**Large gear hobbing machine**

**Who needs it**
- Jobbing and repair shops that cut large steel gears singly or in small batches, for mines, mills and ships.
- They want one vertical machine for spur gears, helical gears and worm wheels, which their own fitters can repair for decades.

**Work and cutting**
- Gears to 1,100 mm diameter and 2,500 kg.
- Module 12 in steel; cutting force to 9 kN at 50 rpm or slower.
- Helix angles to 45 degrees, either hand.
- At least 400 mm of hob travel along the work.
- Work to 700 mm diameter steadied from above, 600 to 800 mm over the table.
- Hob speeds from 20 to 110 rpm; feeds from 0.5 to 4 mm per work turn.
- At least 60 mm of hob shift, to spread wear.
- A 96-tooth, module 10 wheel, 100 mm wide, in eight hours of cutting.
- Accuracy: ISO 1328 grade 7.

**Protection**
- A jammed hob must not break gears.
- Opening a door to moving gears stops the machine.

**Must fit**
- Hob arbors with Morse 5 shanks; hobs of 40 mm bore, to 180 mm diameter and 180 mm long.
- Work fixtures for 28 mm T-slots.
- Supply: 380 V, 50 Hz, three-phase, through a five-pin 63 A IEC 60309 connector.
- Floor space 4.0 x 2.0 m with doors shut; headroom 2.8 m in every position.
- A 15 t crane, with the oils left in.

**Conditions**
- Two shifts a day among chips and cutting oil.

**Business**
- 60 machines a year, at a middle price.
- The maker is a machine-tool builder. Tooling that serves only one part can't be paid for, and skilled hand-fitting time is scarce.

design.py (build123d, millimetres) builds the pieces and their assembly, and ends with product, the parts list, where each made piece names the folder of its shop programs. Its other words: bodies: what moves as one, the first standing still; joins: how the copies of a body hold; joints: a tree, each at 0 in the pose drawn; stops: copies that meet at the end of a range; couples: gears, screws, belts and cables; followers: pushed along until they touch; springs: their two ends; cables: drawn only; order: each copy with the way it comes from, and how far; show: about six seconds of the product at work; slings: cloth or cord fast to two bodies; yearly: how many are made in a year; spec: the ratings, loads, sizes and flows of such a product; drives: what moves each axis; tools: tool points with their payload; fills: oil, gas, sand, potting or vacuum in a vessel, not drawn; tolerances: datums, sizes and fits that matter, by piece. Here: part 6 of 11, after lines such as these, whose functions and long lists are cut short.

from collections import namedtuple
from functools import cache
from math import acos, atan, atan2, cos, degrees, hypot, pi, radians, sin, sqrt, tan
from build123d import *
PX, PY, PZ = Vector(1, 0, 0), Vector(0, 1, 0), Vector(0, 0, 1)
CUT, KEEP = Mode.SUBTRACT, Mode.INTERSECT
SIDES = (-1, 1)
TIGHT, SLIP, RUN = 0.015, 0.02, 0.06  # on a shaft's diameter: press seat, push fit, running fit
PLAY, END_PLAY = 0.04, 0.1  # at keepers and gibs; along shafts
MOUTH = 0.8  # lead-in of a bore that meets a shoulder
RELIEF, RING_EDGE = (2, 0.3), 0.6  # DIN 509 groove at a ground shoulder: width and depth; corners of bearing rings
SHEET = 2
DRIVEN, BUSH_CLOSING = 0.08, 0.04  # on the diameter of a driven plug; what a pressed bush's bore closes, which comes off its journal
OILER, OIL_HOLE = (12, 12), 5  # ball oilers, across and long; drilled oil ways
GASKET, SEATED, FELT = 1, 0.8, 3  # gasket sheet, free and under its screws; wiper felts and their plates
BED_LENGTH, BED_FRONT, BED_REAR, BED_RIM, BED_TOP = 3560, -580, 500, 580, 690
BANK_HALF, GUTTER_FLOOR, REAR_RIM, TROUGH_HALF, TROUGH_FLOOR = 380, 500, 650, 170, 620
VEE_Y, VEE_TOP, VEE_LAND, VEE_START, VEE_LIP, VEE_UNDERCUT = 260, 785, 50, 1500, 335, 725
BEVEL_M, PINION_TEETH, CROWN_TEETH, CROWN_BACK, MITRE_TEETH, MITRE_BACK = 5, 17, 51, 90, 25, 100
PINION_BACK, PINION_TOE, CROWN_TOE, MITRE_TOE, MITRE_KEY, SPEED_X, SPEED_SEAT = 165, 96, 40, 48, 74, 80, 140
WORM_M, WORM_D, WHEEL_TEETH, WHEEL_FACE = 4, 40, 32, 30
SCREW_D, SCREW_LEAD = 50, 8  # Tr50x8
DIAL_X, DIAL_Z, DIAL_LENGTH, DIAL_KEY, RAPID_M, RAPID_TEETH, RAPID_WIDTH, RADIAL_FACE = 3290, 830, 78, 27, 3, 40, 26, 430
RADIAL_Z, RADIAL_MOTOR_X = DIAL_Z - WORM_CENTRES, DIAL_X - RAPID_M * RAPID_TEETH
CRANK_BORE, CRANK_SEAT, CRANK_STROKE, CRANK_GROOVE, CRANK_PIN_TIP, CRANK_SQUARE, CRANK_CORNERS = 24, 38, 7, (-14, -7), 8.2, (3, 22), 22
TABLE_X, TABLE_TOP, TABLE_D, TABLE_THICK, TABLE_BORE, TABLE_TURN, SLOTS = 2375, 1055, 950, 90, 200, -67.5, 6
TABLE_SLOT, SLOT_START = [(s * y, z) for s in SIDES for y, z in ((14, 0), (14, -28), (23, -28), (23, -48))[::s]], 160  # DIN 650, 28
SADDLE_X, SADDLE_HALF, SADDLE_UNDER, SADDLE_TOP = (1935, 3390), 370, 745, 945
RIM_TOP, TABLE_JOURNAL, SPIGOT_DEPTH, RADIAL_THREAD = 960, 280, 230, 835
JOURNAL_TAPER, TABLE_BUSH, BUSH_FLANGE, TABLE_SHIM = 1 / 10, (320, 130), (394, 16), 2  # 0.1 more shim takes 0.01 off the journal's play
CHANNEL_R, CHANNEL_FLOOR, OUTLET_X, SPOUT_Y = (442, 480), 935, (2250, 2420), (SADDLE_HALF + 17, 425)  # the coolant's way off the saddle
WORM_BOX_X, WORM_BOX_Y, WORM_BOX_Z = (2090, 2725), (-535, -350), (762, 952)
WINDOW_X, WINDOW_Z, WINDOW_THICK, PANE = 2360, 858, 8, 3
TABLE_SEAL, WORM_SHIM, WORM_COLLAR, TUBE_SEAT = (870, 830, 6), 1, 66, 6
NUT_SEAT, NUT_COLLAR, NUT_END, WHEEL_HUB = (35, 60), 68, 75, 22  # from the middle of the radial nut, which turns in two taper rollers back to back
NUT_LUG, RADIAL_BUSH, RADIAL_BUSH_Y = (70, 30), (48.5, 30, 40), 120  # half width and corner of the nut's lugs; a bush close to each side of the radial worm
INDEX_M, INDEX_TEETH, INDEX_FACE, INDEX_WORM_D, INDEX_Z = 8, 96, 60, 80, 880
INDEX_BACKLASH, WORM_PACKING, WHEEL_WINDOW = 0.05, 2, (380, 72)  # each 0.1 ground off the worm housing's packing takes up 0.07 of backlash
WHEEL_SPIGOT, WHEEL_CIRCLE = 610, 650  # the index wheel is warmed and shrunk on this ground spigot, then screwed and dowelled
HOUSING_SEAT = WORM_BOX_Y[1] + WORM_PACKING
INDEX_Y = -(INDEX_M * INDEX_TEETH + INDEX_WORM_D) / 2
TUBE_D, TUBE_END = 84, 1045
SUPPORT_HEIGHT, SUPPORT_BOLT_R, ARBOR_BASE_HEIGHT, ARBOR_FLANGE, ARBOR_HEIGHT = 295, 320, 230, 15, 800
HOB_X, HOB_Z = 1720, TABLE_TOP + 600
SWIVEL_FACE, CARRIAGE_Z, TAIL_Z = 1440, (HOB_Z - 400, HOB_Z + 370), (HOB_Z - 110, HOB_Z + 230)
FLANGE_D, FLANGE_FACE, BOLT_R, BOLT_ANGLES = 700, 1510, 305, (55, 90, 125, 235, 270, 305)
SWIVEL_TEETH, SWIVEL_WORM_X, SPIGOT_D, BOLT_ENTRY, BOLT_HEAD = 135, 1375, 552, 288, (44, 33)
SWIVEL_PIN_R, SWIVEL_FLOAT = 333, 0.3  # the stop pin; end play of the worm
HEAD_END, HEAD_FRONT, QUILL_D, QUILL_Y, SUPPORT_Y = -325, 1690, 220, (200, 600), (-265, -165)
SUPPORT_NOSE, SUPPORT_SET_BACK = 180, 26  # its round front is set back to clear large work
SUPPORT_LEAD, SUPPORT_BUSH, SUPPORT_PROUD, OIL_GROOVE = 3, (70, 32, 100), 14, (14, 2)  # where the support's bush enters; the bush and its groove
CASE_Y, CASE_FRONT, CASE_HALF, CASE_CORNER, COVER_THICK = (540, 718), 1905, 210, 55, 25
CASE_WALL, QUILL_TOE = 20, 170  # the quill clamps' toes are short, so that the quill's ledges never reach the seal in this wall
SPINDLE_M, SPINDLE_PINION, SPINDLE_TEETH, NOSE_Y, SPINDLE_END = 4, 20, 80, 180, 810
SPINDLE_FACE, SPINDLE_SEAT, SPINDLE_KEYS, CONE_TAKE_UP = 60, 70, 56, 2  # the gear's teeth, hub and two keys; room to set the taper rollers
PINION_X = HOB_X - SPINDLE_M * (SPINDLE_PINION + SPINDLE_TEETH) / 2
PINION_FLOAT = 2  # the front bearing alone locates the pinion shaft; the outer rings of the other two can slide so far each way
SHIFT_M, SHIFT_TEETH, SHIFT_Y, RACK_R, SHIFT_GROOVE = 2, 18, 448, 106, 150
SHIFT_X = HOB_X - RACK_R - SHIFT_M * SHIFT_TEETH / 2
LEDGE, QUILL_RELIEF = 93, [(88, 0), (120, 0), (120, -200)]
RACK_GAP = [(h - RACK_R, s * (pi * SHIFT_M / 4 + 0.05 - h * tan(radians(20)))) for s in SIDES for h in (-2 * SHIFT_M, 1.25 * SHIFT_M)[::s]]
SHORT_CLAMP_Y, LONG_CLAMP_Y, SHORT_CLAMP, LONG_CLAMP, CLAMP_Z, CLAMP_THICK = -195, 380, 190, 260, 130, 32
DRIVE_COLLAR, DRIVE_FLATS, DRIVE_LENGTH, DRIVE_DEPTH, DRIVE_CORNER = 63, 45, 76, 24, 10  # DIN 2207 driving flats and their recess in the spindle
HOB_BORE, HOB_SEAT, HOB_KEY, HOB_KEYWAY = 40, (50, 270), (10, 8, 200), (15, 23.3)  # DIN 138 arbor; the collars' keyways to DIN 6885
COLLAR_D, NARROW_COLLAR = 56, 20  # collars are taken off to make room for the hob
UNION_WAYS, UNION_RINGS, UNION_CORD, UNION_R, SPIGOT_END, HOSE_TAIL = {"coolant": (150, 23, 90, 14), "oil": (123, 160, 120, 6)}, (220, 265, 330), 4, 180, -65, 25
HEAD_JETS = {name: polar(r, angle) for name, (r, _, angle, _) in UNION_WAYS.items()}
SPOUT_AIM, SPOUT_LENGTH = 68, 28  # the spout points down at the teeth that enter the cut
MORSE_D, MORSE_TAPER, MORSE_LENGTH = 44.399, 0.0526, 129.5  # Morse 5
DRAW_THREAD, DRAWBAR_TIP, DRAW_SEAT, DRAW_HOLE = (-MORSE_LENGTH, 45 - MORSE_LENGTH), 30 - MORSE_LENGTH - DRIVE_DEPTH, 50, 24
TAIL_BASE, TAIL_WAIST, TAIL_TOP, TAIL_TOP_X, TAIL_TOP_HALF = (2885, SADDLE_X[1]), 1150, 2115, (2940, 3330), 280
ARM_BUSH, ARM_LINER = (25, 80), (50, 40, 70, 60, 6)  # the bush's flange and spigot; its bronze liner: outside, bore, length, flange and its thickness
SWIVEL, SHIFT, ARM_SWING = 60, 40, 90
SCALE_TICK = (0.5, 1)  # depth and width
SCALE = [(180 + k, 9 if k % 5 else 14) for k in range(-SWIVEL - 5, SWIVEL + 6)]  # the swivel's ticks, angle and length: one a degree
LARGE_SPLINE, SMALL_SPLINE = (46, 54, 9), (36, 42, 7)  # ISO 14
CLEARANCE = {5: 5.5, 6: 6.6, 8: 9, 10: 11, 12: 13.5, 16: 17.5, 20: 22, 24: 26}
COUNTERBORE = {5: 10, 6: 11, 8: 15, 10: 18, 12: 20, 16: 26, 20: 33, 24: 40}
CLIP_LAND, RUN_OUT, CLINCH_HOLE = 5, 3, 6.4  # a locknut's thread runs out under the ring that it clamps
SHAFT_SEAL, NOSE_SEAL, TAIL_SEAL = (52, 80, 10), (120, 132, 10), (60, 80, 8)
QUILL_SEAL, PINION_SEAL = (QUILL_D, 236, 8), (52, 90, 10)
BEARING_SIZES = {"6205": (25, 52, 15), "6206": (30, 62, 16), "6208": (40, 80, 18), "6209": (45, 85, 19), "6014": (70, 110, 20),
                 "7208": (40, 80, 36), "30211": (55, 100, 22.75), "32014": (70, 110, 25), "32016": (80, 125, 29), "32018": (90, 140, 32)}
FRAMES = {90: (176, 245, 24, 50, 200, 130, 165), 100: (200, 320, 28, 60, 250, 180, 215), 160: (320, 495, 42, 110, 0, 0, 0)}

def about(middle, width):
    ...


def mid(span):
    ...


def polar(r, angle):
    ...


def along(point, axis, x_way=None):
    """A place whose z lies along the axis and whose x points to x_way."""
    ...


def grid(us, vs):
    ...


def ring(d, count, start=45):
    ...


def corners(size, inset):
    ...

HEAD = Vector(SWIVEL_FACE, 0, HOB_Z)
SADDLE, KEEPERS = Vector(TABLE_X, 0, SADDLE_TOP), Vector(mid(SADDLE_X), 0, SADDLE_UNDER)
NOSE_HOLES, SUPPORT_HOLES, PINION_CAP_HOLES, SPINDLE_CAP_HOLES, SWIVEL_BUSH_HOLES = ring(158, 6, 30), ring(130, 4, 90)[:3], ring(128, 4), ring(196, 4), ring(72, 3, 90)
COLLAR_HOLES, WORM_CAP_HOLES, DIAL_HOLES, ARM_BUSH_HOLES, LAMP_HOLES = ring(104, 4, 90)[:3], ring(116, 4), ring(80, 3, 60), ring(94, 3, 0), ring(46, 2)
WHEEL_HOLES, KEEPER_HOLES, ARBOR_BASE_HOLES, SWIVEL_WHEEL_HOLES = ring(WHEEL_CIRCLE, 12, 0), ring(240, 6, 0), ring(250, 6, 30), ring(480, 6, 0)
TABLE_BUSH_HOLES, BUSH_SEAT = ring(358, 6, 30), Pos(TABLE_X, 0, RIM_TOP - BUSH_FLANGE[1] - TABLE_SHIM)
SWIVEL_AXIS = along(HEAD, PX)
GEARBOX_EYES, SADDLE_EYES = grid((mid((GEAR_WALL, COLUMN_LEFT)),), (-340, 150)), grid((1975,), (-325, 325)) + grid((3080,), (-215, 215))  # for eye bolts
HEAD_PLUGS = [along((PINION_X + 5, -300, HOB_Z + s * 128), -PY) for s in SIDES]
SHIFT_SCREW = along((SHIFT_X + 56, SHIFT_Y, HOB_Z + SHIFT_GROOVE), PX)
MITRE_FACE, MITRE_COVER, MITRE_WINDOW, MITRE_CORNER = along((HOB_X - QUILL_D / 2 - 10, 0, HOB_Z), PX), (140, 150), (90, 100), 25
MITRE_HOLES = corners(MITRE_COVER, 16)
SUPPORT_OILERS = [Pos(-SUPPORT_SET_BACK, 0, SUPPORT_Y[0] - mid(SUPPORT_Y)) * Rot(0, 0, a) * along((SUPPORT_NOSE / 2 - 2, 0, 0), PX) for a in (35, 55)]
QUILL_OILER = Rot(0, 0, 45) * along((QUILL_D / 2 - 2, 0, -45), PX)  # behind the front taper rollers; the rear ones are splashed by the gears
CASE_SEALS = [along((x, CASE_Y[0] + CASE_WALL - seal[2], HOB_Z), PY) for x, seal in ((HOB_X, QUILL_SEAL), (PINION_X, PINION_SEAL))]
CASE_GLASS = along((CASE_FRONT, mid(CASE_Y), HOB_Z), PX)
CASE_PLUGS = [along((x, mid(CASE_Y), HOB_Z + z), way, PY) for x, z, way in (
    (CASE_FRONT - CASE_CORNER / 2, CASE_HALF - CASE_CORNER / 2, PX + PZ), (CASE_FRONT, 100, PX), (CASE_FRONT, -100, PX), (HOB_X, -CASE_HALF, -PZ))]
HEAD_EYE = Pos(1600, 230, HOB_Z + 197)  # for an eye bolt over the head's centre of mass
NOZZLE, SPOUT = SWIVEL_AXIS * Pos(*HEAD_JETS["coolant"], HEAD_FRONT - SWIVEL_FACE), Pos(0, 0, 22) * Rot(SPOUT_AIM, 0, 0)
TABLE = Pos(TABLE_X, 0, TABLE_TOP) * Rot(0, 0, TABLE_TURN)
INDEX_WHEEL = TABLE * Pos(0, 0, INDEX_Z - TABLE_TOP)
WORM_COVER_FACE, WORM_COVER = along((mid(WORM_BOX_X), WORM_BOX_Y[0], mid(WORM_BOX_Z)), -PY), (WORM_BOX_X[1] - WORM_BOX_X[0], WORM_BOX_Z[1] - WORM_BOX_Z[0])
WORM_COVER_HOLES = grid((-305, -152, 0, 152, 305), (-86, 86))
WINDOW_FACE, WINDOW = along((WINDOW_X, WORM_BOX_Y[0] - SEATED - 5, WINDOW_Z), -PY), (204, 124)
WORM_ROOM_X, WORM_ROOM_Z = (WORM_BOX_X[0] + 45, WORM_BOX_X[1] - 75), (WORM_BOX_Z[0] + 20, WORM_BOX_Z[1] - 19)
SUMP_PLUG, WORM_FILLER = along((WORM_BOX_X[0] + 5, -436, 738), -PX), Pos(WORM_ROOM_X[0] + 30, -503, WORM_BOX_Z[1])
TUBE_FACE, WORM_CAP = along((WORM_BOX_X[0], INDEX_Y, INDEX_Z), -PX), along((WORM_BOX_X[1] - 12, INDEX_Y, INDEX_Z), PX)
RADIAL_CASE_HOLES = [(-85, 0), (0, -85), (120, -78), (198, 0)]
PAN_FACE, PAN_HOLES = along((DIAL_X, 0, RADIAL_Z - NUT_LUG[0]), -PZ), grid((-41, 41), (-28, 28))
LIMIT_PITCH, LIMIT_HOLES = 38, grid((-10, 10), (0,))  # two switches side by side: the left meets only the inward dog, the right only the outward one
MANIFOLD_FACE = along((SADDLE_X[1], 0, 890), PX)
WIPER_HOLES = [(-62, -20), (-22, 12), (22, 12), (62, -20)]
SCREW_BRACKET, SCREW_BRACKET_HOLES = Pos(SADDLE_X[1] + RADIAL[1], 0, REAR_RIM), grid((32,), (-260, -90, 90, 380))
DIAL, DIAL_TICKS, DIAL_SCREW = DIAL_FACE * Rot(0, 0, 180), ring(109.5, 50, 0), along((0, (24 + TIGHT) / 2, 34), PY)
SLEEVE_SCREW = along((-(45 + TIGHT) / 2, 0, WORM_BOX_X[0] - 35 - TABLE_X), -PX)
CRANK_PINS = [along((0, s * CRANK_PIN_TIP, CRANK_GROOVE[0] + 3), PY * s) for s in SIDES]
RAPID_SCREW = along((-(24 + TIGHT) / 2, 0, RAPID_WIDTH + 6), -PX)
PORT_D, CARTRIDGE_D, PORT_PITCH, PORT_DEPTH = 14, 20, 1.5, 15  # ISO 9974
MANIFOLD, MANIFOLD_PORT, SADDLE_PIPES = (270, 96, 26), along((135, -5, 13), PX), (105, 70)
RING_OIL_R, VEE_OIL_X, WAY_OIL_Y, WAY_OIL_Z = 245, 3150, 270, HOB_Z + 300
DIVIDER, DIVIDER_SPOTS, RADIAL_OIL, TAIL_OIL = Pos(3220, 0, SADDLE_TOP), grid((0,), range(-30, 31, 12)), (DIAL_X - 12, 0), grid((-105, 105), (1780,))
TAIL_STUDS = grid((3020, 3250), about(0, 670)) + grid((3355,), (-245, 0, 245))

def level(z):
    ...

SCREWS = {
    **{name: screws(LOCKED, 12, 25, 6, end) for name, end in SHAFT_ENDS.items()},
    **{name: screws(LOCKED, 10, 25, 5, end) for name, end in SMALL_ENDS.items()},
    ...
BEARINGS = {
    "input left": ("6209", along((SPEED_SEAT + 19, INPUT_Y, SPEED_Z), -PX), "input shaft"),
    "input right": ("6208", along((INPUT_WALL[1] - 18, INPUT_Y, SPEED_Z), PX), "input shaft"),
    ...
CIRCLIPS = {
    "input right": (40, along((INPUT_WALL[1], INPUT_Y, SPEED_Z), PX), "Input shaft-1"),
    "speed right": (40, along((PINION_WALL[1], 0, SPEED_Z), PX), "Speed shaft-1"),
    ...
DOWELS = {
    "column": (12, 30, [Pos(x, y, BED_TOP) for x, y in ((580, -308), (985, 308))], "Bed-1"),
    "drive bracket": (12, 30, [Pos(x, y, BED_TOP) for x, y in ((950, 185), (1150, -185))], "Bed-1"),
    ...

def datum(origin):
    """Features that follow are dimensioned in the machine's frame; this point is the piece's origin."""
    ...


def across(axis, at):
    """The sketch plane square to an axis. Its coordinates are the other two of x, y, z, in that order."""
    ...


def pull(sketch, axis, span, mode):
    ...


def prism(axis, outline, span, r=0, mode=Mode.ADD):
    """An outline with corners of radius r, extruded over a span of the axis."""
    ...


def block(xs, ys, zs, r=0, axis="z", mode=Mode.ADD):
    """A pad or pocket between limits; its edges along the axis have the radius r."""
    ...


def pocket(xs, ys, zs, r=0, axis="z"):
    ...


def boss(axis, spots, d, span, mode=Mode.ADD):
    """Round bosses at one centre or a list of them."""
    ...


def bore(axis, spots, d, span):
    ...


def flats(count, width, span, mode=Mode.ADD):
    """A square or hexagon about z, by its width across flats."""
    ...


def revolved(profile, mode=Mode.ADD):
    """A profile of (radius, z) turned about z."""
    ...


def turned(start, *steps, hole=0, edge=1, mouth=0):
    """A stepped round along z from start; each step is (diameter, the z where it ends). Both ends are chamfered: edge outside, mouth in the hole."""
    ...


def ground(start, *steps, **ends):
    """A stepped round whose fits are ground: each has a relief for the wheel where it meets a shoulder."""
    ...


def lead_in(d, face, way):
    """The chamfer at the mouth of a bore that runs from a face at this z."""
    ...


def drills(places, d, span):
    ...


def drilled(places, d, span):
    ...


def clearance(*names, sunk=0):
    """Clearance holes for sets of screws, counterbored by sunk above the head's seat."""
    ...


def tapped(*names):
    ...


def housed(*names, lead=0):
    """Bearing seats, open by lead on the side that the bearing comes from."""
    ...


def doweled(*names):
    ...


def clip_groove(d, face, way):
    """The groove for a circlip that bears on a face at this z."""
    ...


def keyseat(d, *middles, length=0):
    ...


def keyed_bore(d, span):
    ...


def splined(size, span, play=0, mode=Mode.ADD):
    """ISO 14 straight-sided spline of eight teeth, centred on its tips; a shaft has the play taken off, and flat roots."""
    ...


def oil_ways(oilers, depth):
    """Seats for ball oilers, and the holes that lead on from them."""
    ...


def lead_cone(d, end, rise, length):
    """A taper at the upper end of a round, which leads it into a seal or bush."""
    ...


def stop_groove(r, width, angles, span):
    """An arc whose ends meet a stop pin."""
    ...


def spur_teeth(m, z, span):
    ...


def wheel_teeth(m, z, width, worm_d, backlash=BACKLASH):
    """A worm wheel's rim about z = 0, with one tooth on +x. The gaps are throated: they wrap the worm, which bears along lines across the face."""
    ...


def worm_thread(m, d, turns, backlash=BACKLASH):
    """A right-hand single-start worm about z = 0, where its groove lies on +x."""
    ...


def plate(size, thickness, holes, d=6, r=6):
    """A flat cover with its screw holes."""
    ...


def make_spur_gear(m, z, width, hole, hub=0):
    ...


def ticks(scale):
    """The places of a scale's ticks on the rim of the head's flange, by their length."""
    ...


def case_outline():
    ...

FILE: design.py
def make_hob_head():
    rim, depth = FLANGE_D / 2, HEAD_FRONT - SWIVEL_FACE
    wing = [polar(rim, 71), (CASE_Y[0], CASE_HALF)]
    flank = [(SWIVEL_FACE, 400), (FLANGE_FACE, 400), (FLANGE_FACE, 222), (HEAD_FRONT - 45, 195), (HEAD_FRONT, 165)]
    with BuildPart() as head, datum(HEAD):
        with Locations(SWIVEL_AXIS):
            revolved([(0, 0), (rim, 0), (rim, FLANGE_FACE - SWIVEL_FACE), (rim - 22, depth), (0, depth)])
            prism("z", wing + [(y, -z) for y, z in wing[::-1]], (0, depth))
        prism("y", [(x, HOB_Z + z) for x, z in flank] + [(x, HOB_Z - z) for x, z in flank[::-1]], (-400, CASE_Y[0]), mode=KEEP)
        prism("y", case_outline(), CASE_Y, 25)
        # The trough carries quill and outboard support, and is relieved round the hob
        bore("y", (HOB_X, HOB_Z), QUILL_D, (-400, CASE_Y[1]))
        bore("y", (HOB_X, HOB_Z), QUILL_D + 16, (SUPPORT_Y[1] + 30, QUILL_Y[0] - SHIFT))
        bore("y", (PINION_X, HOB_Z), 152, (-400, HEAD_END))
        drilled(HEAD_PLUGS, 80, (0, 60))
        drilled(HEAD_PLUGS, 64, (-270, 0))  # cores
        with Locations(SWIVEL_AXIS):
            turned(SPIGOT_END, (440 - END_PLAY, -50), (520, -40), (SPIGOT_D - END_PLAY, 0), edge=0)
            bore("z", (0, 0), 210, (SPIGOT_END, -40))
            bore("z", HEAD_JETS["coolant"], UNION_WAYS["coolant"][-1], (SPIGOT_END, depth))
            bore("z", HEAD_JETS["oil"], UNION_WAYS["oil"][-1], (SPIGOT_END, -20))
            pocket(about(HEAD_JETS["oil"][0] + 8, 34), (60, HEAD_JETS["oil"][1] + 10), (-36, -4), 6)  # oil way to the mitres
            stop_groove(SWIVEL_PIN_R, 12.2, (-SWIVEL, SWIVEL), (0, 11))
            bore("z", [polar(BOLT_R, a) for a in BOLT_ANGLES], CLEARANCE[20], (0, FLANGE_FACE - SWIVEL_FACE))
            for length, places in ticks(SCALE).items():
                with Locations(*places):
                    pocket((-SCALE_TICK[0], 1), about(0, SCALE_TICK[1]), (0, length))
        with Locations(MITRE_FACE):  # the mitres' backlash is measured through this window
            pocket(about(0, MITRE_COVER[0] + 2), about(0, MITRE_COVER[1] + 2), (0, 40), MITRE_CORNER + 1)
            pocket(about(0, MITRE_WINDOW[0]), about(0, MITRE_WINDOW[1]), (-40, 0), 15)
        # Mitre room, pinion tunnel, gear case and shift pinion
        pocket((SWIVEL_FACE - 40, PINION_X), (-72, MITRE_BACK - 8), about(HOB_Z, 140))
        bore("y", (PINION_X, HOB_Z), 140, (-72, MITRE_BACK - 8))
        bore("y", (PINION_X, HOB_Z), 68, (HEAD_END, 0))
        bore("y", (PINION_X, HOB_Z), 78, (0, MITRE_BACK))
        bore("y", (PINION_X, HOB_Z), 90, (MITRE_BACK + 19, CASE_Y[1]))
        housed("pinion front", lead=5)
        drilled([BEARINGS["pinion middle"][1]], BEARING_SIZES["6209"][1], (-PINION_FLOAT, 24))
        room = (CASE_Y[0] + CASE_WALL, CASE_Y[1])
        bore("y", (HOB_X, HOB_Z), 338, room)
        drilled(CASE_SEALS[:1], QUILL_SEAL[1], (0, QUILL_SEAL[2]))
        pocket((PINION_X - 54, HOB_X), room, about(HOB_Z, 130), 50, "y")
        bore("z", (SHIFT_X, SHIFT_Y), 42, (HOB_Z - 15, HOB_Z + 300))
        bore("z", (SHIFT_X, SHIFT_Y), 20, (HOB_Z - 70, HOB_Z))
        drilled([SHIFT_SCREW], 8, (-45, 60))
        drilled(CASE_PLUGS, PORT_D, (-PORT_DEPTH - 3, 0))
        drilled(CASE_PLUGS, 10, (-80, 0))
        drilled([CASE_GLASS], 24, (-20, 0))
        drilled([HEAD_EYE], 50, (0, 20))
        drilled([HEAD_EYE], 20, (-40, 0))
        tapped("swivel wheel", "gear cover", "head cap", "mitre cover", "short clamps", "long clamps")
        doweled("gear cover")
    return head.part


def make_mitre_cover():
    with BuildPart() as cover:
        plate(MITRE_COVER, 3, MITRE_HOLES, r=MITRE_CORNER)
    return cover.part


def make_mitre_gasket():
    with BuildPart() as gasket:
        plate(MITRE_COVER, GASKET, MITRE_HOLES, r=MITRE_CORNER)
        pocket(about(0, MITRE_WINDOW[0]), about(0, MITRE_WINDOW[1]), (0, GASKET), 15)
    return gasket.part


def make_nozzle():
    """Its spout is aimed by hand in a stiff ball joint."""
    with BuildPart() as nozzle:
        turned(-20, (14 + DRIVEN, 0), (20, 18), edge=0.5)
        with Locations(SPOUT.position):
            Sphere(12)
        add(drills([SPOUT], 12, (0, SPOUT_LENGTH)))
        drilled([SPOUT], 9, (0, SPOUT_LENGTH))
        bore("z", (0, 0), 10, (-20, SPOUT.position.Z + 6))
    return nozzle.part


def make_gear_cover():
    """It closes the final gears' oil bath; it and its caps are set in liquid sealant."""
    outside = CASE_Y[1] + COVER_THICK
    with BuildPart() as cover, datum((HOB_X, CASE_Y[1], HOB_Z)):
        prism("y", case_outline(), (CASE_Y[1], outside), 25)
        fillet(cover.faces().sort_by(Axis.Y)[-1].edges(), 5)
        bore("y", (HOB_X, HOB_Z), 150, (CASE_Y[1], outside))
        bore("y", (PINION_X, HOB_Z), BEARING_SIZES["6209"][1], (CASE_Y[1], outside))
        clearance("gear cover", sunk=15)
        tapped("spindle cap", "pinion cap")
        doweled("gear cover")
    return cover.part


def make_pinion_shaft():
    teeth = about(QUILL_Y[1] + SPINDLE_SEAT - SPINDLE_FACE / 2, SPINDLE_FACE + 2 * SHIFT)
    front, rear = (CIRCLIPS[f"pinion {end}"][1].position.Y for end in ("front", "rear"))
    with BuildPart() as shaft:
        ground(front - CLIP_LAND, (40 + TIGHT, front + 18), (44, MITRE_TOE - CLIP_LAND), (45 + TIGHT, MITRE_BACK + 19), (52, rear - 19), (45 + TIGHT, rear + CLIP_LAND))
        clip_groove(40, front, -1)
        clip_groove(45, rear, 1)
        spur_teeth(SPINDLE_M, SPINDLE_PINION, teeth)
        clip_groove(45, MITRE_TOE, -1)
        with PolarLocations(0, 2):
            keyseat(45, MITRE_KEY)
    return shaft.part


def clamp_ledges(span):
    """Flats on a body in the trough, for the clamps; x points away from the head."""
    for s in SIDES:
        pocket((HEAD_FRONT - HOB_X, QUILL_D), (s * LEDGE, s * QUILL_D), span)


def make_quill():
    length, clamp = QUILL_Y[1] - QUILL_Y[0], QUILL_Y[0] - LONG_CLAMP_Y
    pitch, middle = pi * SHIFT_M, QUILL_Y[0] - SHIFT_Y
    with BuildPart() as quill:
        turned(-length, (QUILL_D - SLIP, 0), hole=114)
        bore("z", (0, 0), 140, (-36, 0))
        bore("z", (0, 0), 125, (-length, 29 - length))
        clamp_ledges(about(clamp, QUILL_TOE + 2 * SHIFT))  # their ends stop the shift
        prism("y", QUILL_RELIEF, (-100, 100), mode=CUT)  # relief for large work
        pocket((-QUILL_D, -RACK_R - SHIFT_M), (-40, 40), about(middle, 18 * pitch))  # shift rack
        with Locations(*[(0, 0, middle + k * pitch) for k in range(-8, 9)]):
            prism("y", RACK_GAP, (-50, 50), mode=CUT)
        bore("z", NOSE_HOLES, 6, (-15, 0))
        oil_ways([QUILL_OILER], 55)
    return quill.part


def make_outboard_support():
    length = SUPPORT_Y[1] - SUPPORT_Y[0]
    with BuildPart() as support:
        turned(-length, (QUILL_D, 0), hole=70)
        pocket((HEAD_FRONT - HOB_X, QUILL_D), about(0, 2 * QUILL_D), (-length, 0))
        with BuildSketch() as nose, Locations((-SUPPORT_SET_BACK, 0)):
            Circle(SUPPORT_NOSE / 2)
            with Locations((SUPPORT_NOSE / 2 - 10, 0)):
                Rectangle(SUPPORT_NOSE, QUILL_D, mode=KEEP)
        extrude(nose.sketch, -length)
        bore("z", (0, 0), 70, (-length, 0))
        fillet([e for e in support.edges().filter_by(Axis.Z) if e.length > length - 1 and e.center().X < 0], 4)
        for s in SIDES:  # notches for the clamps' tenons
            pocket((HEAD_FRONT - HOB_X - 10, 0), (s * LEDGE, s * QUILL_D), about(SUPPORT_Y[0] - SHORT_CLAMP_Y, 40), 5, "y")
        bore("z", (0, 0), 71, (-length, SUPPORT_LEAD - length))
        bore("z", SUPPORT_HOLES, 6, (-15, 0))
        oil_ways(SUPPORT_OILERS, 52)
    return support.part


@cache
def make_bush(d, hole, length):
    with BuildPart() as bush:
        turned(-length, (d + 3 * TIGHT, 0), hole=hole, mouth=MOUTH)
    return bush.part


def make_support_bush():
    """The oilers fill the groove round it, and four holes lead on to the journal."""
    (d, hole, length), (width, depth) = SUPPORT_BUSH, OIL_GROOVE
    middle = SUPPORT_OILERS[0].position.Z - SUPPORT_PROUD
    with BuildPart() as bush:
        turned(-length, (d + DRIVEN, middle - width / 2), (d - 2 * depth, middle + width / 2), (d + DRIVEN, 0), hole=hole, mouth=MOUTH)
        for axis in "xy":
            bore(axis, (0, middle), OIL_HOLE, about(0, d))
    return bush.part


@cache
def make_flanged_bush(d, hole, length, flange, thick):
    with BuildPart() as bush:
        turned(-length, (d + 3 * TIGHT, -thick), (flange, 0), hole=hole, edge=0.5, mouth=MOUTH)
    return bush.part


def journal_radius(z):
    """The table's tapered bearing at this height in the machine."""
    return (TABLE_JOURNAL - JOURNAL_TAPER * (TABLE_TOP - TABLE_THICK - z)) / 2


def make_table_bush():
    """A push fit in the saddle, screwed down on a shim that sets the play of its tapered bore."""
    (d, length), (flange, thick) = TABLE_BUSH, BUSH_FLANGE
    with BuildPart() as bush:
        turned(-length, (d - SLIP, -thick), (flange, 0))
        revolved([(0, 0), (journal_radius(RIM_TOP) + 3, 0), (journal_radius(RIM_TOP - 3), -3), (journal_radius(RIM_TOP - length), -length), (0, -length)], CUT)  # its mouth gathers the ring way's oil
        bore("z", TABLE_BUSH_HOLES, CLEARANCE[8], (-thick, 0))
        bore("z", TABLE_BUSH_HOLES, COUNTERBORE[8], (SCREWS["table bush"].grip - TABLE_SHIM - thick, 0))
    return bush.part


def make_table_shim():
    with BuildPart() as shim:
        turned(0, (BUSH_FLANGE[0], TABLE_SHIM), hole=TABLE_BUSH[0] + 2, edge=0)
        bore("z", TABLE_BUSH_HOLES, CLEARANCE[8], (0, TABLE_SHIM))
    return shim.part


@cache
def make_clamp(length, holes, tenon=0, toe=0):
    """A strap that stands on its heel, so that the screws press its toe down."""
    with BuildPart() as clamp:
        block(about(0, length), (-35, 30), (0, CLAMP_THICK), 2)
        pocket(about(0, length), (-25, 20), (0, 0.5))
        if tenon:
            block(about(0, tenon - SLIP), (-35, -27), (-4, 0))
        if toe:
            for s in SIDES:
                pocket((s * toe / 2, s * length), (-60, -15), (0, CLAMP_THICK), 5.5)
        bore("z", list(holes), CLEARANCE[16], (0, 40))
        bore("z", list(holes), COUNTERBORE[16], (16, 40))
    return clamp.part


def morse_taper(length, mode=Mode.ADD):
    """Morse 5, narrowing toward -z from its gauge line at z = 0."""
    revolved([(0, 0), (MORSE_D / 2, 0), ((MORSE_D - MORSE_TAPER * length) / 2, -length), (0, -length)], mode)


def morse_shank():
    """A Morse 5 shank, tapped M20 for the bolt that draws it in."""
    morse_taper(MORSE_LENGTH)
    bore("z", (0, 0), 20, DRAW_THREAD)


def make_spindle():
    """The locknut sets the taper rollers through the gear's hub."""
    front, rear = NOSE_Y - QUILL_Y[0], NOSE_Y - QUILL_Y[1]
    with BuildPart() as spindle:
        ground(NOSE_Y - SPINDLE_END, (60, rear - 85), (70, rear - SPINDLE_SEAT + RUN_OUT), (70 + TIGHT, rear + CONE_TAKE_UP), (80 + TIGHT, rear + 29 + CONE_TAKE_UP),
               (88, front - 36), (90 + TIGHT, front - 4), (104, front), (120, 0), hole=22)
        with Locations((0, 0, -DRIVE_DEPTH)):
            morse_taper(MORSE_LENGTH + 6, CUT)
        bore("z", (0, 0), DRIVE_FLATS + 3, (-DRIVE_DEPTH, 0))
        pocket(about(0, DRIVE_LENGTH), about(0, DRIVE_FLATS), (-DRIVE_DEPTH, 0), DRIVE_CORNER)
        with PolarLocations(0, 2):
            keyseat(70, rear - SPINDLE_SEAT / 2, length=SPINDLE_KEYS)
    return spindle.part


def make_spindle_gear():
    with BuildPart() as gear:
        spur_teeth(SPINDLE_M, SPINDLE_TEETH, (0, SPINDLE_FACE))
        boss("z", (0, 0), 92, (SPINDLE_FACE, SPINDLE_SEAT))
        with PolarLocations(0, 2):
            keyed_bore(70, (0, SPINDLE_SEAT))
        lead_in(70, SPINDLE_SEAT, -1)
    return gear.part


def make_hob_arbor():
    with BuildPart() as arbor:
        with Locations((0, 0, -DRIVE_DEPTH)):
            morse_shank()
        turned(-DRIVE_DEPTH - 2, (44, 6 - DRIVE_DEPTH), (DRIVE_COLLAR, HOB_SEAT[0]), (HOB_BORE - TIGHT, HOB_SEAT[1] - 2 * RUN_OUT), (36, 302), (SUPPORT_BUSH[1] - RUN - BUSH_CLOSING, NOSE_Y - SUPPORT_Y[0]), edge=0.5)
        pocket(HOB_KEYWAY, about(0, HOB_KEY[0]), about(mid(HOB_SEAT), HOB_KEY[2]), 4.9, "x")
        for s in SIDES:
            pocket(about(0, DRIVE_COLLAR), (s * (DRIVE_FLATS - END_PLAY) / 2, s * 40), (6 - DRIVE_DEPTH, 2))
    return arbor.part


@cache
def make_hob_collar(width):
    with BuildPart() as collar:
        turned(0, (COLLAR_D, width), hole=HOB_BORE, edge=0.5)
        pocket((0, HOB_KEYWAY[1]), about(0, HOB_KEY[0] + END_PLAY), (0, width))
    return collar.part


def make_drawbar():
    with BuildPart() as drawbar:
        turned(NOSE_Y - SPINDLE_END - 8, (46, NOSE_Y - SPINDLE_END), (20, DRAWBAR_TIP))
        flats(6, 30, (NOSE_Y - SPINDLE_END - 32, NOSE_Y - SPINDLE_END - 8))
    return drawbar.part


def make_arbor_nut(d, outside, length):
    with BuildPart() as nut:
        turned(0, (outside, length), hole=d, edge=2)
        for s in SIDES:
            pocket((-40, 40), (s * (outside / 2 - 3), s * 50), (length / 3, length))
    return nut.part


def make_hob_nut():
    return make_arbor_nut(36, 56, 28)


def make_work_nut():
    return make_arbor_nut(48, 68, 78)


def make_shift_pinion():
    with BuildPart() as pinion:
        turned(-65, (20 - RUN, -15), (26, 90), (42 - RUN, SHIFT_GROOVE - 4.5), (30, SHIFT_GROOVE + 4.5), (42 - RUN, 205))
        spur_teeth(SHIFT_M, SHIFT_TEETH, (-15, 15))
        flats(4, 17, (205, 240))
    return pinion.part


# ---------------------------------------------------------------- saddle and table

def vee_outline(y, top, bottom, clear=0):
    """The room that a bed way takes between two heights."""
    half = [(VEE_LAND / 2 + VEE_TOP - z + clear, z) for z in (bottom, top)]
    return [(y + u, z) for u, z in half] + [(y - u, z) for u, z in half[::-1]]

def make_saddle():
    axis, rim, relief = (TABLE_X, 0), TABLE_D + 30, VEE_TOP + 10
    with BuildPart() as saddle, datum(SADDLE):
        block(SADDLE_X, about(0, 2 * SADDLE_HALF), (SADDLE_UNDER, SADDLE_TOP), 25)
        prism("z", [(SADDLE_X[0] + 25, SADDLE_HALF), (2200, 530), (2600, 530), (TAIL_BASE[0], SADDLE_HALF)], (815, SADDLE_TOP))  # coolant apron
        prism("z", [(2010, 385), (2205, 515), (2595, 515), (2828, 385)], (CHANNEL_FLOOR, SADDLE_TOP), 5, CUT)  # sunk inside a lip
        boss("z", axis, rim, (815, RIM_TOP))
        with BuildSketch(across("z", CHANNEL_FLOOR), mode=Mode.PRIVATE) as gutter, Locations(axis):  # it gathers what runs off the table
            Circle(CHANNEL_R[1])
            Circle(CHANNEL_R[0], mode=CUT)
            with Locations((0, HOUSING_SEAT + 15)):
                Rectangle(rim, rim, align=(Align.CENTER, Align.MAX), mode=CUT)
        pull(gutter.sketch, "z", (CHANNEL_FLOOR, RIM_TOP), CUT)
        pocket((WORM_BOX_X[0] - 20, WORM_BOX_X[1]), (-600, HOUSING_SEAT), (WORM_BOX_Z[0], TABLE_TOP))
        pocket((SADDLE_X[0], WORM_BOX_X[0]), (-600, -SADDLE_HALF), (WORM_BOX_Z[0], TABLE_TOP))
        pocket(OUTLET_X, (SPOUT_Y[1], 530), (838, 920), 10, "y")  # chip outlet
        pocket(OUTLET_X, (SPOUT_Y[1], 515), (828, 860), 10, "y")  # its floor lies behind a sill, and is open over the bed's gutter
        pocket((2270, 2400), (SPOUT_Y[1] + 3, 460), (800, 838), 10)
        pocket((2270, 2400), (445, 512), (900, CHANNEL_FLOOR + 5), 10)
        block((SADDLE_X[0] + 40, 2260), (SADDLE_HALF + 2, 440), (BED_TOP + 8, 815))  # drain spout
        pocket((SADDLE_X[0] + 55, 2245), SPOUT_Y, (BED_TOP, 805), 8)
        pocket((2120, 2200), SPOUT_Y, (800, CHANNEL_FLOOR + 5), 8)  # from the channel down the spout
        for y in (-VEE_Y, VEE_Y):
            prism("x", vee_outline(y, VEE_TOP + 4, SADDLE_UNDER), SADDLE_X, mode=CUT)
        pocket(SADDLE_X, (-175, 175), (SADDLE_UNDER, relief))
        # Wheel room, ring way, centre bore and radial feed
        with Locations(Pos(TABLE_X, 0, 0)):
            revolved([(290, 835), (402, 835), (402, TABLE_TOP), (290, TABLE_TOP)], CUT)
            revolved([(200, RIM_TOP), (290, RIM_TOP), (290, TABLE_TOP - TABLE_THICK), (200, TABLE_TOP - TABLE_THICK)])
        bore("z", axis, TABLE_BUSH[0], (relief, RIM_TOP))
        bore("z", axis, BUSH_FLANGE[0] + 2, (BUSH_SEAT.position.Z, RIM_TOP))
        bore("z", axis, 370, (SADDLE_UNDER, TABLE_TOP - SPIGOT_DEPTH + END_PLAY))
        pocket((2850, DIAL_X - 85), (-170, 170), (relief, SADDLE_TOP - 35), 25)
        for s in SIDES:
            block((DIAL_X + s * 26, DIAL_X + s * NUT_SEAT[1]), about(0, 2 * NUT_LUG[0]), (RADIAL_Z - NUT_LUG[0], relief + NUT_LUG[1]), NUT_LUG[1], "x")
        pocket(about(DIAL_X, 52), (-75, 75), (relief - 10, DIAL_Z))
        bore("x", (0, RADIAL_Z), 98, about(DIAL_X, 110))
        housed("radial nut left", "radial nut right")
        bore("x", (0, RADIAL_Z), 112, (DIAL_X + NUT_SEAT[1], SADDLE_X[1]))
        bore("x", (0, RADIAL_Z), 112, (DIAL_X - 100, DIAL_X - NUT_SEAT[1]))
        bore("y", (DIAL_X, DIAL_Z), RADIAL_BUSH[0], about(0, 2 * SADDLE_HALF))
        for s in SIDES:
            bore("y", (DIAL_X, DIAL_Z), 49, (s * RADIAL_BUSH_Y, s * SADDLE_HALF))
        bore("z", RADIAL_OIL, 12, (DIAL_Z, SADDLE_TOP))
        housed("radial worm front", "radial worm rear")
        # Ways for the pipes, and oil holes to the ring way and the vees
        pipes = grid(SADDLE_PIPES, (MANIFOLD_FACE.position.Z + MANIFOLD_PORT.position.Y,))
        bore("x", pipes, 20, (DIAL_X - 100, SADDLE_X[1]))
        bore("z", (VEE_OIL_X, 80), 40, (SADDLE_TOP - 35, SADDLE_TOP))
        bore("z", grid((VEE_OIL_X,), (-VEE_Y, VEE_Y)) + [(TABLE_X + RING_OIL_R, 0)], 15, (VEE_TOP, TABLE_TOP))
        with Locations(TABLE * Pos(0, 0, -TABLE_THICK)):
            revolved([(RING_OIL_R + u, z) for u, z in ((-10, 0), (10, 0), (10, -2), (-10, -2))], CUT)
        bore("z", TAIL_STUDS, 24, (SADDLE_TOP - 40, SADDLE_TOP))
        bore("z", SADDLE_EYES, 20, (SADDLE_TOP - 40, SADDLE_TOP))
        doweled("tailstock", "worm housing")
        tapped("worm housing", "saddle keepers", "wipers", "dial flange", "radial case", "manifold", "ram", "table bush", "divider", "wheel pan", "saddle plugs")
    return saddle.part


@cache
def make_saddle_keeper():
    outline = [(SADDLE_HALF, SADDLE_UNDER), (VEE_LIP + 2, SADDLE_UNDER), (VEE_LIP + 2, VEE_UNDERCUT - PLAY), (VEE_LIP - 18, VEE_UNDERCUT - PLAY), (VEE_LIP - 18, 705), (SADDLE_HALF, 705)]
    with BuildPart() as keeper, datum(KEEPERS):
        prism("x", [(-y, z) for y, z in outline], (SADDLE_X[0] + 10, SADDLE_X[1] - 10))
        clearance("saddle keepers", sunk=30)
        tapped("limit switch")
    return keeper.part


@cache
def make_wiper(clear):
    """The felt that rubs on a vee way, or the plate that stands clear of it."""
    drop = SADDLE_UNDER - VEE_TOP
    half = [(34, 24), (98, drop), (VEE_LAND / 2 - drop + clear, drop), (VEE_LAND / 2, clear)]
    with BuildPart() as wiper:
        prism("z", half + [(-u, v) for u, v in half[::-1]], (0, FELT))
        bore("z", WIPER_HOLES, CLEARANCE[5], (0, FELT))
    return wiper.part


def make_table():
    seat, spigot = INDEX_Z + 30 - TABLE_TOP, (WHEEL_SPIGOT + DRIVEN) / 2
    neck, foot = (journal_radius(TABLE_TOP + z) - RUN / 2 for z in (-TABLE_THICK, 2 - SPIGOT_DEPTH))
    with BuildPart() as table:
        revolved([(TABLE_BORE / 2, 0), (TABLE_D / 2 - 2, 0), (TABLE_D / 2, -2), (TABLE_D / 2, 5 - TABLE_THICK), (TABLE_D / 2 - 5, -TABLE_THICK), (345, -TABLE_THICK), (345, seat),
                  (spigot - RELIEF[1], seat), (spigot - RELIEF[1], seat - RELIEF[0]), (spigot, seat - RELIEF[0]), (spigot, seat - 14), (spigot - 1, seat - 15), (294, seat - 15), (294, -TABLE_THICK),
                  (neck, -TABLE_THICK), (foot, 2 - SPIGOT_DEPTH), (foot - 2, -SPIGOT_DEPTH), (TABLE_BORE / 2, -SPIGOT_DEPTH)])
        with PolarLocations(0, SLOTS):
            prism("x", TABLE_SLOT, (SLOT_START, TABLE_D / 2), mode=CUT)
        bore("z", WHEEL_HOLES, 12, (seat, seat + 26))
        bore("z", KEEPER_HOLES, 10, (-SPIGOT_DEPTH, 27 - SPIGOT_DEPTH))
        bore("z", ARBOR_BASE_HOLES, 12, (-27, 0))
        with Locations(TABLE.inverse()):
            doweled("index wheel")
    return table.part


def make_table_seal():
    """Felt between saddle and table keeps coolant out of the wheel room."""
    outside, inside, thick = TABLE_SEAL
    return make_ring(outside, inside, 0, thick)


def make_index_wheel():
    with BuildPart() as wheel:
        wheel_teeth(INDEX_M, INDEX_TEETH, INDEX_FACE, INDEX_WORM_D, INDEX_BACKLASH / INDEX_M)
        bore("z", (0, 0), WHEEL_SPIGOT, (-30, 30))
        with Locations(INDEX_WHEEL.inverse()):
            doweled("index wheel")
        bore("z", WHEEL_HOLES, CLEARANCE[12], (-30, 30))
        bore("z", WHEEL_HOLES, COUNTERBORE[12], (-30, 30 - SCREWS["index wheel"].grip))
    return wheel.part


def make_worm_housing():
    """The index worm's oil bath. Its joint with the saddle and the window's screws are set in liquid sealant."""
    (left, right), (front, back), (bottom, top) = WORM_BOX_X, WORM_BOX_Y, WORM_BOX_Z
    with BuildPart() as housing, datum((TABLE_X, INDEX_Y, INDEX_Z)):
        boss("z", (TABLE_X, 0), TABLE_D + 30, (top, RIM_TOP))
        block(WORM_BOX_X, WORM_BOX_Y, (top, RIM_TOP), mode=KEEP)
        block(WORM_BOX_X, WORM_BOX_Y, WORM_BOX_Z)
        block((left + 5, right - 50), (front + 35, -SADDLE_HALF - 2), (712, bottom), 15)  # oil sump
        pocket(WORM_ROOM_X, (front, back - 20), WORM_ROOM_Z, 8, "y")
        pocket(WORM_ROOM_X, (front + 50, -SADDLE_HALF - 18), (727, bottom + 25), 10)
        drilled([SUMP_PLUG], PORT_D, (-PORT_DEPTH, 0))
        drilled([SUMP_PLUG], 10, (-45, 0))
        drilled([WORM_FILLER], 24, (WORM_ROOM_Z[1] - top, 0))
        pocket(about(TABLE_X, WHEEL_WINDOW[0]), (back - 20, back), about(INDEX_Z, WHEEL_WINDOW[1]), 4, "y")
        bore("x", (INDEX_Y, INDEX_Z), 97, WORM_BOX_X)
        housed("index worm left", "index worm right", lead=30)
        drilled([WORM_CAP], 133, (0, 12))
        clearance("worm housing")
        tapped("worm cover", "tube", "worm cap")
        doweled("worm housing")
    return housing.part


def make_worm_packing():
    """It lies between the worm housing and the saddle, and is ground thinner to take up the index wheel's wear. It fills their joint up to the table's felt."""
    d, _, dowels, _ = DOWELS["worm housing"]
    ys = (WORM_BOX_Y[1], HOUSING_SEAT)
    with BuildPart() as packing, datum((TABLE_X, HOUSING_SEAT, INDEX_Z)):
        block(WORM_BOX_X, ys, (WORM_BOX_Z[0], RIM_TOP), 3, "y")
        pocket(about(TABLE_X, WHEEL_WINDOW[0]), ys, about(INDEX_Z, WHEEL_WINDOW[1]), 4, "y")
        drilled(dowels, d + 1, (-WORM_PACKING, 0))
        clearance("worm housing")
    return packing.part


def make_index_worm():
    left, right = WORM_BOX_X[0] - TABLE_X, WORM_BOX_X[1] - TABLE_X
    with BuildPart() as worm:
        worm_thread(INDEX_M, INDEX_WORM_D, 7, INDEX_BACKLASH / INDEX_M)
        ground(left - 60, (45 + TIGHT, left - 10), (SHAFT_SEAL[0], left + 6), (55 + TIGHT, left + 29), (WORM_COLLAR, left + 45), (60, right - 77), (WORM_COLLAR, right - 61), (55 + TIGHT, right - 38))
        keyseat(45, left - 35)
    return worm.part


def make_index_sleeve():
    start, end = TUBE_END + 15 - TABLE_X, WORM_BOX_X[0] - 10 - TABLE_X
    with BuildPart() as sleeve:
        turned(start, (62, end))
        splined(SMALL_SPLINE, (start, start + 90), mode=CUT)
        bore("z", (0, 0), 44, (start + 90, end - 50))
        keyed_bore(45, (end - 50, end))
        drilled([SLEEVE_SCREW], 6, (-2, 20))
    return sleeve.part


def make_shaft_tube():
    with BuildPart() as tube:
        turned(TUBE_SEAT, (TUBE_D, WORM_BOX_X[0] - TUBE_END), hole=TUBE_D - 8)
    return tube.part


def make_tube_flange():
    with BuildPart() as flange:
        turned(BEARING_SIZES["30211"][2] - 29, (100 - SLIP, 0), (132, 10), (102, 45), hole=SHAFT_SEAL[1])
        bore("z", (0, 0), TUBE_D - DRIVEN, (TUBE_SEAT, 45))
        bore("z", WORM_CAP_HOLES, CLEARANCE[6], (0, 10))
        bore("z", WORM_CAP_HOLES, COUNTERBORE[6], (SCREWS["tube"].grip, 10))
    return flange.part


def make_worm_cover():
    with BuildPart() as cover:
        plate(WORM_COVER, 5, WORM_COVER_HOLES, 5, 3)
        with Locations((WINDOW_X - mid(WORM_BOX_X), WINDOW_Z - mid(WORM_BOX_Z))):
            pocket(about(0, WINDOW[0] - 44), about(0, WINDOW[1] - 44), (0, 5), 6)
            bore("z", corners(WINDOW, 8), 5, (0, 5))
    return cover.part


def make_worm_gasket():
    with BuildPart() as gasket:
        plate(WORM_COVER, GASKET, WORM_COVER_HOLES, 5, 3)
        with Locations((-mid(WORM_BOX_X), -mid(WORM_BOX_Z))):
            pocket(WORM_ROOM_X, WORM_ROOM_Z, (0, GASKET), 8)
    return gasket.part


def window_outline(inset):
    return [about(0, side - 2 * inset) for side in WINDOW]


def make_window_frame():
    with BuildPart() as frame:
        plate(WINDOW, WINDOW_THICK, corners(WINDOW, 8), 5, 10)
        pocket(*window_outline(20), (0, WINDOW_THICK), 6)
        pocket(*window_outline(12), (0, PANE + 2 * SEATED), 6)
    return frame.part


def make_window():
    with BuildPart() as pane:
        block(*window_outline(15), (SEATED, SEATED + PANE), 6)
    return pane.part


@cache
def make_window_gasket(inset=20, thick=GASKET):
    with BuildPart() as gasket:
        block(*window_outline(12), (0, thick), 6)
        pocket(*window_outline(inset), (0, thick), 6)
    return gasket.part


def make_window_packing():
    return make_window_gasket(15, PANE)


@cache
def make_work_support():
    def sections(wall, open_side):
        rows = [(0, -105, 85, 215), (SUPPORT_HEIGHT, -145, -10, 190)]
        return [Pos((inner - open_side + outer - wall) / 2, 0, z) * Face.make_rect(outer - wall - inner + open_side, width - 2 * wall) for z, inner, outer, width in rows]

    with BuildPart() as support:
        loft(sections(0, 0))
        fillet([e for e in support.edges() if e.length > SUPPORT_HEIGHT], 6)
        core = loft(sections(20, 20), mode=Mode.PRIVATE)
        add(core & Solid.make_box(400, 400, SUPPORT_HEIGHT - 50, Plane((-200, -200, 25))), mode=CUT)
        pocket((0, 100), (-42, 42), (72, 168), 10, "x")
        bore("z", (0, 0), CLEARANCE[24], (0, 25))
    return support.part


@cache
def make_t_nut(slot, d, head, thick, throat):
    """DIN 508, drawn up against the lips of its slot; z = 0 is the slotted face."""
    with BuildPart() as nut:
        block(about(0, head), about(0, head), (-throat - thick, -throat))
        block(about(0, head), about(0, slot - 0.4), (-throat, thick - throat))
        bore("z", (0, 0), d, (-throat - thick, 0))
    return nut.part


def make_arbor_base():
    """A bolt from below keeps the arbor in its taper when the nut clamps the work on the supports."""
    with BuildPart() as base:
        revolved([(70, -30), (TABLE_BORE / 2 - SLIP, -30), (TABLE_BORE / 2 - SLIP, 0), (140, 0), (140, ARBOR_FLANGE), (112, ARBOR_FLANGE), (92, ARBOR_BASE_HEIGHT),
                  (DRAW_HOLE / 2, ARBOR_BASE_HEIGHT), (DRAW_HOLE / 2, DRAW_SEAT), (62, DRAW_SEAT)])
        with Locations((0, 0, ARBOR_BASE_HEIGHT)):
            morse_taper(MORSE_LENGTH + 20, CUT)
        bore("z", ARBOR_BASE_HOLES, CLEARANCE[12], (0, ARBOR_FLANGE))
    return base.part


def make_work_arbor():
    top = ARBOR_HEIGHT - ARBOR_BASE_HEIGHT
    with BuildPart() as arbor:
        morse_shank()
        ground(-2, (44, 6), (80, 40), (52, top - 145), (48, top - 65), (ARM_LINER[1] - RUN - BUSH_CLOSING, top), edge=0.5)
        lead_cone(ARM_LINER[1], top, 4, 4)
    return arbor.part


def make_radial_worm():
    with BuildPart() as worm:
        worm_thread(WORM_M, WORM_D, 5)
        ground(CRANK_SEAT - DIAL_LENGTH - SADDLE_HALF, (24 + TIGHT, -SADDLE_HALF - CLIP_LAND), (25 + TIGHT, 15 - SADDLE_HALF), (RADIAL_BUSH[1] - RUN - BUSH_CLOSING, SADDLE_HALF - 15),
               (25 + TIGHT, SADDLE_HALF + 5), (24 + TIGHT, RADIAL_FACE - 17))
        clip_groove(25, -SADDLE_HALF, -1)
        keyseat(24, -SADDLE_HALF - DIAL_KEY, RADIAL_FACE - 30)
    return worm.part


def make_rapid_gear():
    with BuildPart() as gear:
        add(make_spur_gear(RAPID_M, RAPID_TEETH, RAPID_WIDTH, 24, 12))
        drilled([RAPID_SCREW], 6, (-2, 12))
    return gear.part


def make_radial_nut():
    with BuildPart() as nut:
        ground(-NUT_COLLAR, (80, -NUT_SEAT[1]), (70 + TIGHT, NUT_SEAT[1] - RUN_OUT), (70, NUT_END), hole=SCREW_D)
        keyseat(70, 0)
    return nut.part


@cache
def make_wheel_spacer():
    with BuildPart() as spacer:
        turned(WHEEL_HUB, (80, NUT_SEAT[0]), hole=70 + END_PLAY, edge=0.5)
    return spacer.part


def make_wheel_pan():
    """Set in sealant round the nut's lugs, it keeps chips from the radial wheel and holds the oil that the wheel dips in."""
    (half, corner), height = NUT_LUG, VEE_TOP + 8 - PAN_FACE.position.Z
    with BuildPart() as pan:
        with BuildSketch(Plane.YZ), Locations((0, -height)):
            RectangleRounded(2 * (half + SHEET), 2 * (height + SHEET), corner + SHEET)
            RectangleRounded(2 * half, 2 * height, corner, mode=CUT)
            Rectangle(4 * half, 2 * height, align=(Align.CENTER, Align.MAX), mode=CUT)
        extrude(amount=NUT_SEAT[1] - 3, both=True)
        bore("z", PAN_HOLES, CLEARANCE[6], (0, SHEET))
    return pan.part


def make_radial_screw():
    with BuildPart() as screw:
        turned(-RADIAL_THREAD, (SCREW_D, 0), (40 - SLIP, 48 - RUN_OUT), (40, 62))
        keyseat(40, 24)
    return screw.part


def make_screw_bracket():
    """The wall that closes the bed's ways and anchors the radial screw."""
    seat = SCREW_BRACKET.position
    rise, top, thick = RADIAL_Z - seat.Z, VEE_TOP + 10 - seat.Z, BED_LENGTH - seat.X
    with BuildPart() as bracket:
        prism("x", [(-BANK_HALF, 0), (BED_REAR - 12, 0), (BED_REAR - 12, top), (-VEE_Y - VEE_LAND, top), (-BANK_HALF, BED_TOP - seat.Z)], (0, thick))
        fillet(bracket.edges().filter_by(Axis.X).group_by(Axis.Z)[-1], 12)
        block((0, 40), (-70, 70), (0, top + 25), 12, "x")  # the saddle's outer stop
        for y in (-VEE_Y, VEE_Y):  # room for the wipers
            pocket((0, 10), about(y, 210), (SADDLE_UNDER - 10 - seat.Z, top + 10), 6, "x")
        with Locations(along((0, 0, rise), PX)):
            keyed_bore(40, (0, thick))
        bore("x", (0, rise), 72, (48, thick))
        bore("z", SCREW_BRACKET_HOLES, CLEARANCE[16], (0, 30))
        bore("z", SCREW_BRACKET_HOLES, COUNTERBORE[16], (30, top))
    return bracket.part


def make_dial():
    with BuildPart() as dial:
        revolved([(0, 15), (54, 15), (54, 30), (46, 44), (33, 44), (33, DIAL_LENGTH - 3), (30, DIAL_LENGTH), (0, DIAL_LENGTH)])
        bore("z", DIAL_TICKS, 2, (15, 24))  # 0.005 a division
        keyed_bore(CRANK_BORE, (0, DIAL_LENGTH))
        drilled([DIAL_SCREW], 6, (-2, 12))
        drilled([DIAL_SCREW], 7, (12, 45))
        drilled([level(DIAL_LENGTH) * pin for pin in CRANK_PINS], 6, (0, 30))
    return dial.part


def make_radial_case():
    span, depth = RAPID_M * RAPID_TEETH, RADIAL_FACE - SADDLE_HALF
    with BuildPart() as case:
        boss("z", (0, 0), 200, (0, depth))
        block((-60, span + 90), (-90, 90), (0, depth), 88)
        pocket((-66, span + 66), (-66, 66), (0, depth - 16), 65)
        bore("z", (0, 0), FRAMES[90][5], (0, depth))  # IEC 90 B5
        bore("z", ring(FRAMES[90][6], 4), 10, (depth - 20, depth))
        bore("z", RADIAL_CASE_HOLES, CLEARANCE[8], (0, depth))
        bore("z", RADIAL_CASE_HOLES, COUNTERBORE[8], (45, depth))
    return case.part


def make_manifold():
    with BuildPart() as manifold:
        holes = grid((-115, 115), (-32, 32))
        plate(MANIFOLD, MANIFOLD[2], holes, 8, 3)
        bore("z", holes, COUNTERBORE[8], (SCREWS["manifold"].grip, MANIFOLD[2]))
        # The gallery feeds the tailstock's pipe, and the saddle's oil lines through a metering screw
        drilled([MANIFOLD_PORT], PORT_D, (-PORT_DEPTH, 0))
        drilled([MANIFOLD_PORT], 8, (-72, 0))
        for x, d in zip(SADDLE_PIPES, (7, 8)):
            bore("z", (x, MANIFOLD_PORT.position.Y), d, (0, MANIFOLD_PORT.position.Z))
    return manifold.part


@cache
def make_limit_switch():
    with BuildPart() as switch:
        plate((LIMIT_PITCH - 1, 32), 40, LIMIT_HOLES, 5, 4)
        bore("z", LIMIT_HOLES, COUNTERBORE[5], (SCREWS["limit switch"].grip, 40))
        boss("y", (0, 30), 14, (-50, -16))
    return switch.part


# ---------------------------------------------------------------- tailstock

def tail_body(wall, bottom, top, mode):
    """The tailstock's outside, or its core: upright to the waist, then tapering on all sides."""
    rows = [(bottom, TAIL_BASE, SADDLE_HALF), (TAIL_WAIST, TAIL_BASE, SADDLE_HALF), (top, TAIL_TOP_X, TAIL_TOP_HALF)]
    sections = []
    for z, xs, half in rows:
        with BuildSketch(Plane((mid(xs), 0, z))) as section:
            Rectangle(xs[1] - xs[0] - 2 * wall, 2 * (half - wall))
        sections.append(section.sketch)
    body = loft(sections, ruled=True, mode=Mode.PRIVATE).solid()
    body = body.fillet(25, [e for e in body.edges() if abs((e % 0.5).Z) > 0.5])
    add(body.fillet(12, body.edges().group_by(Axis.Z)[-1]), mode=mode)
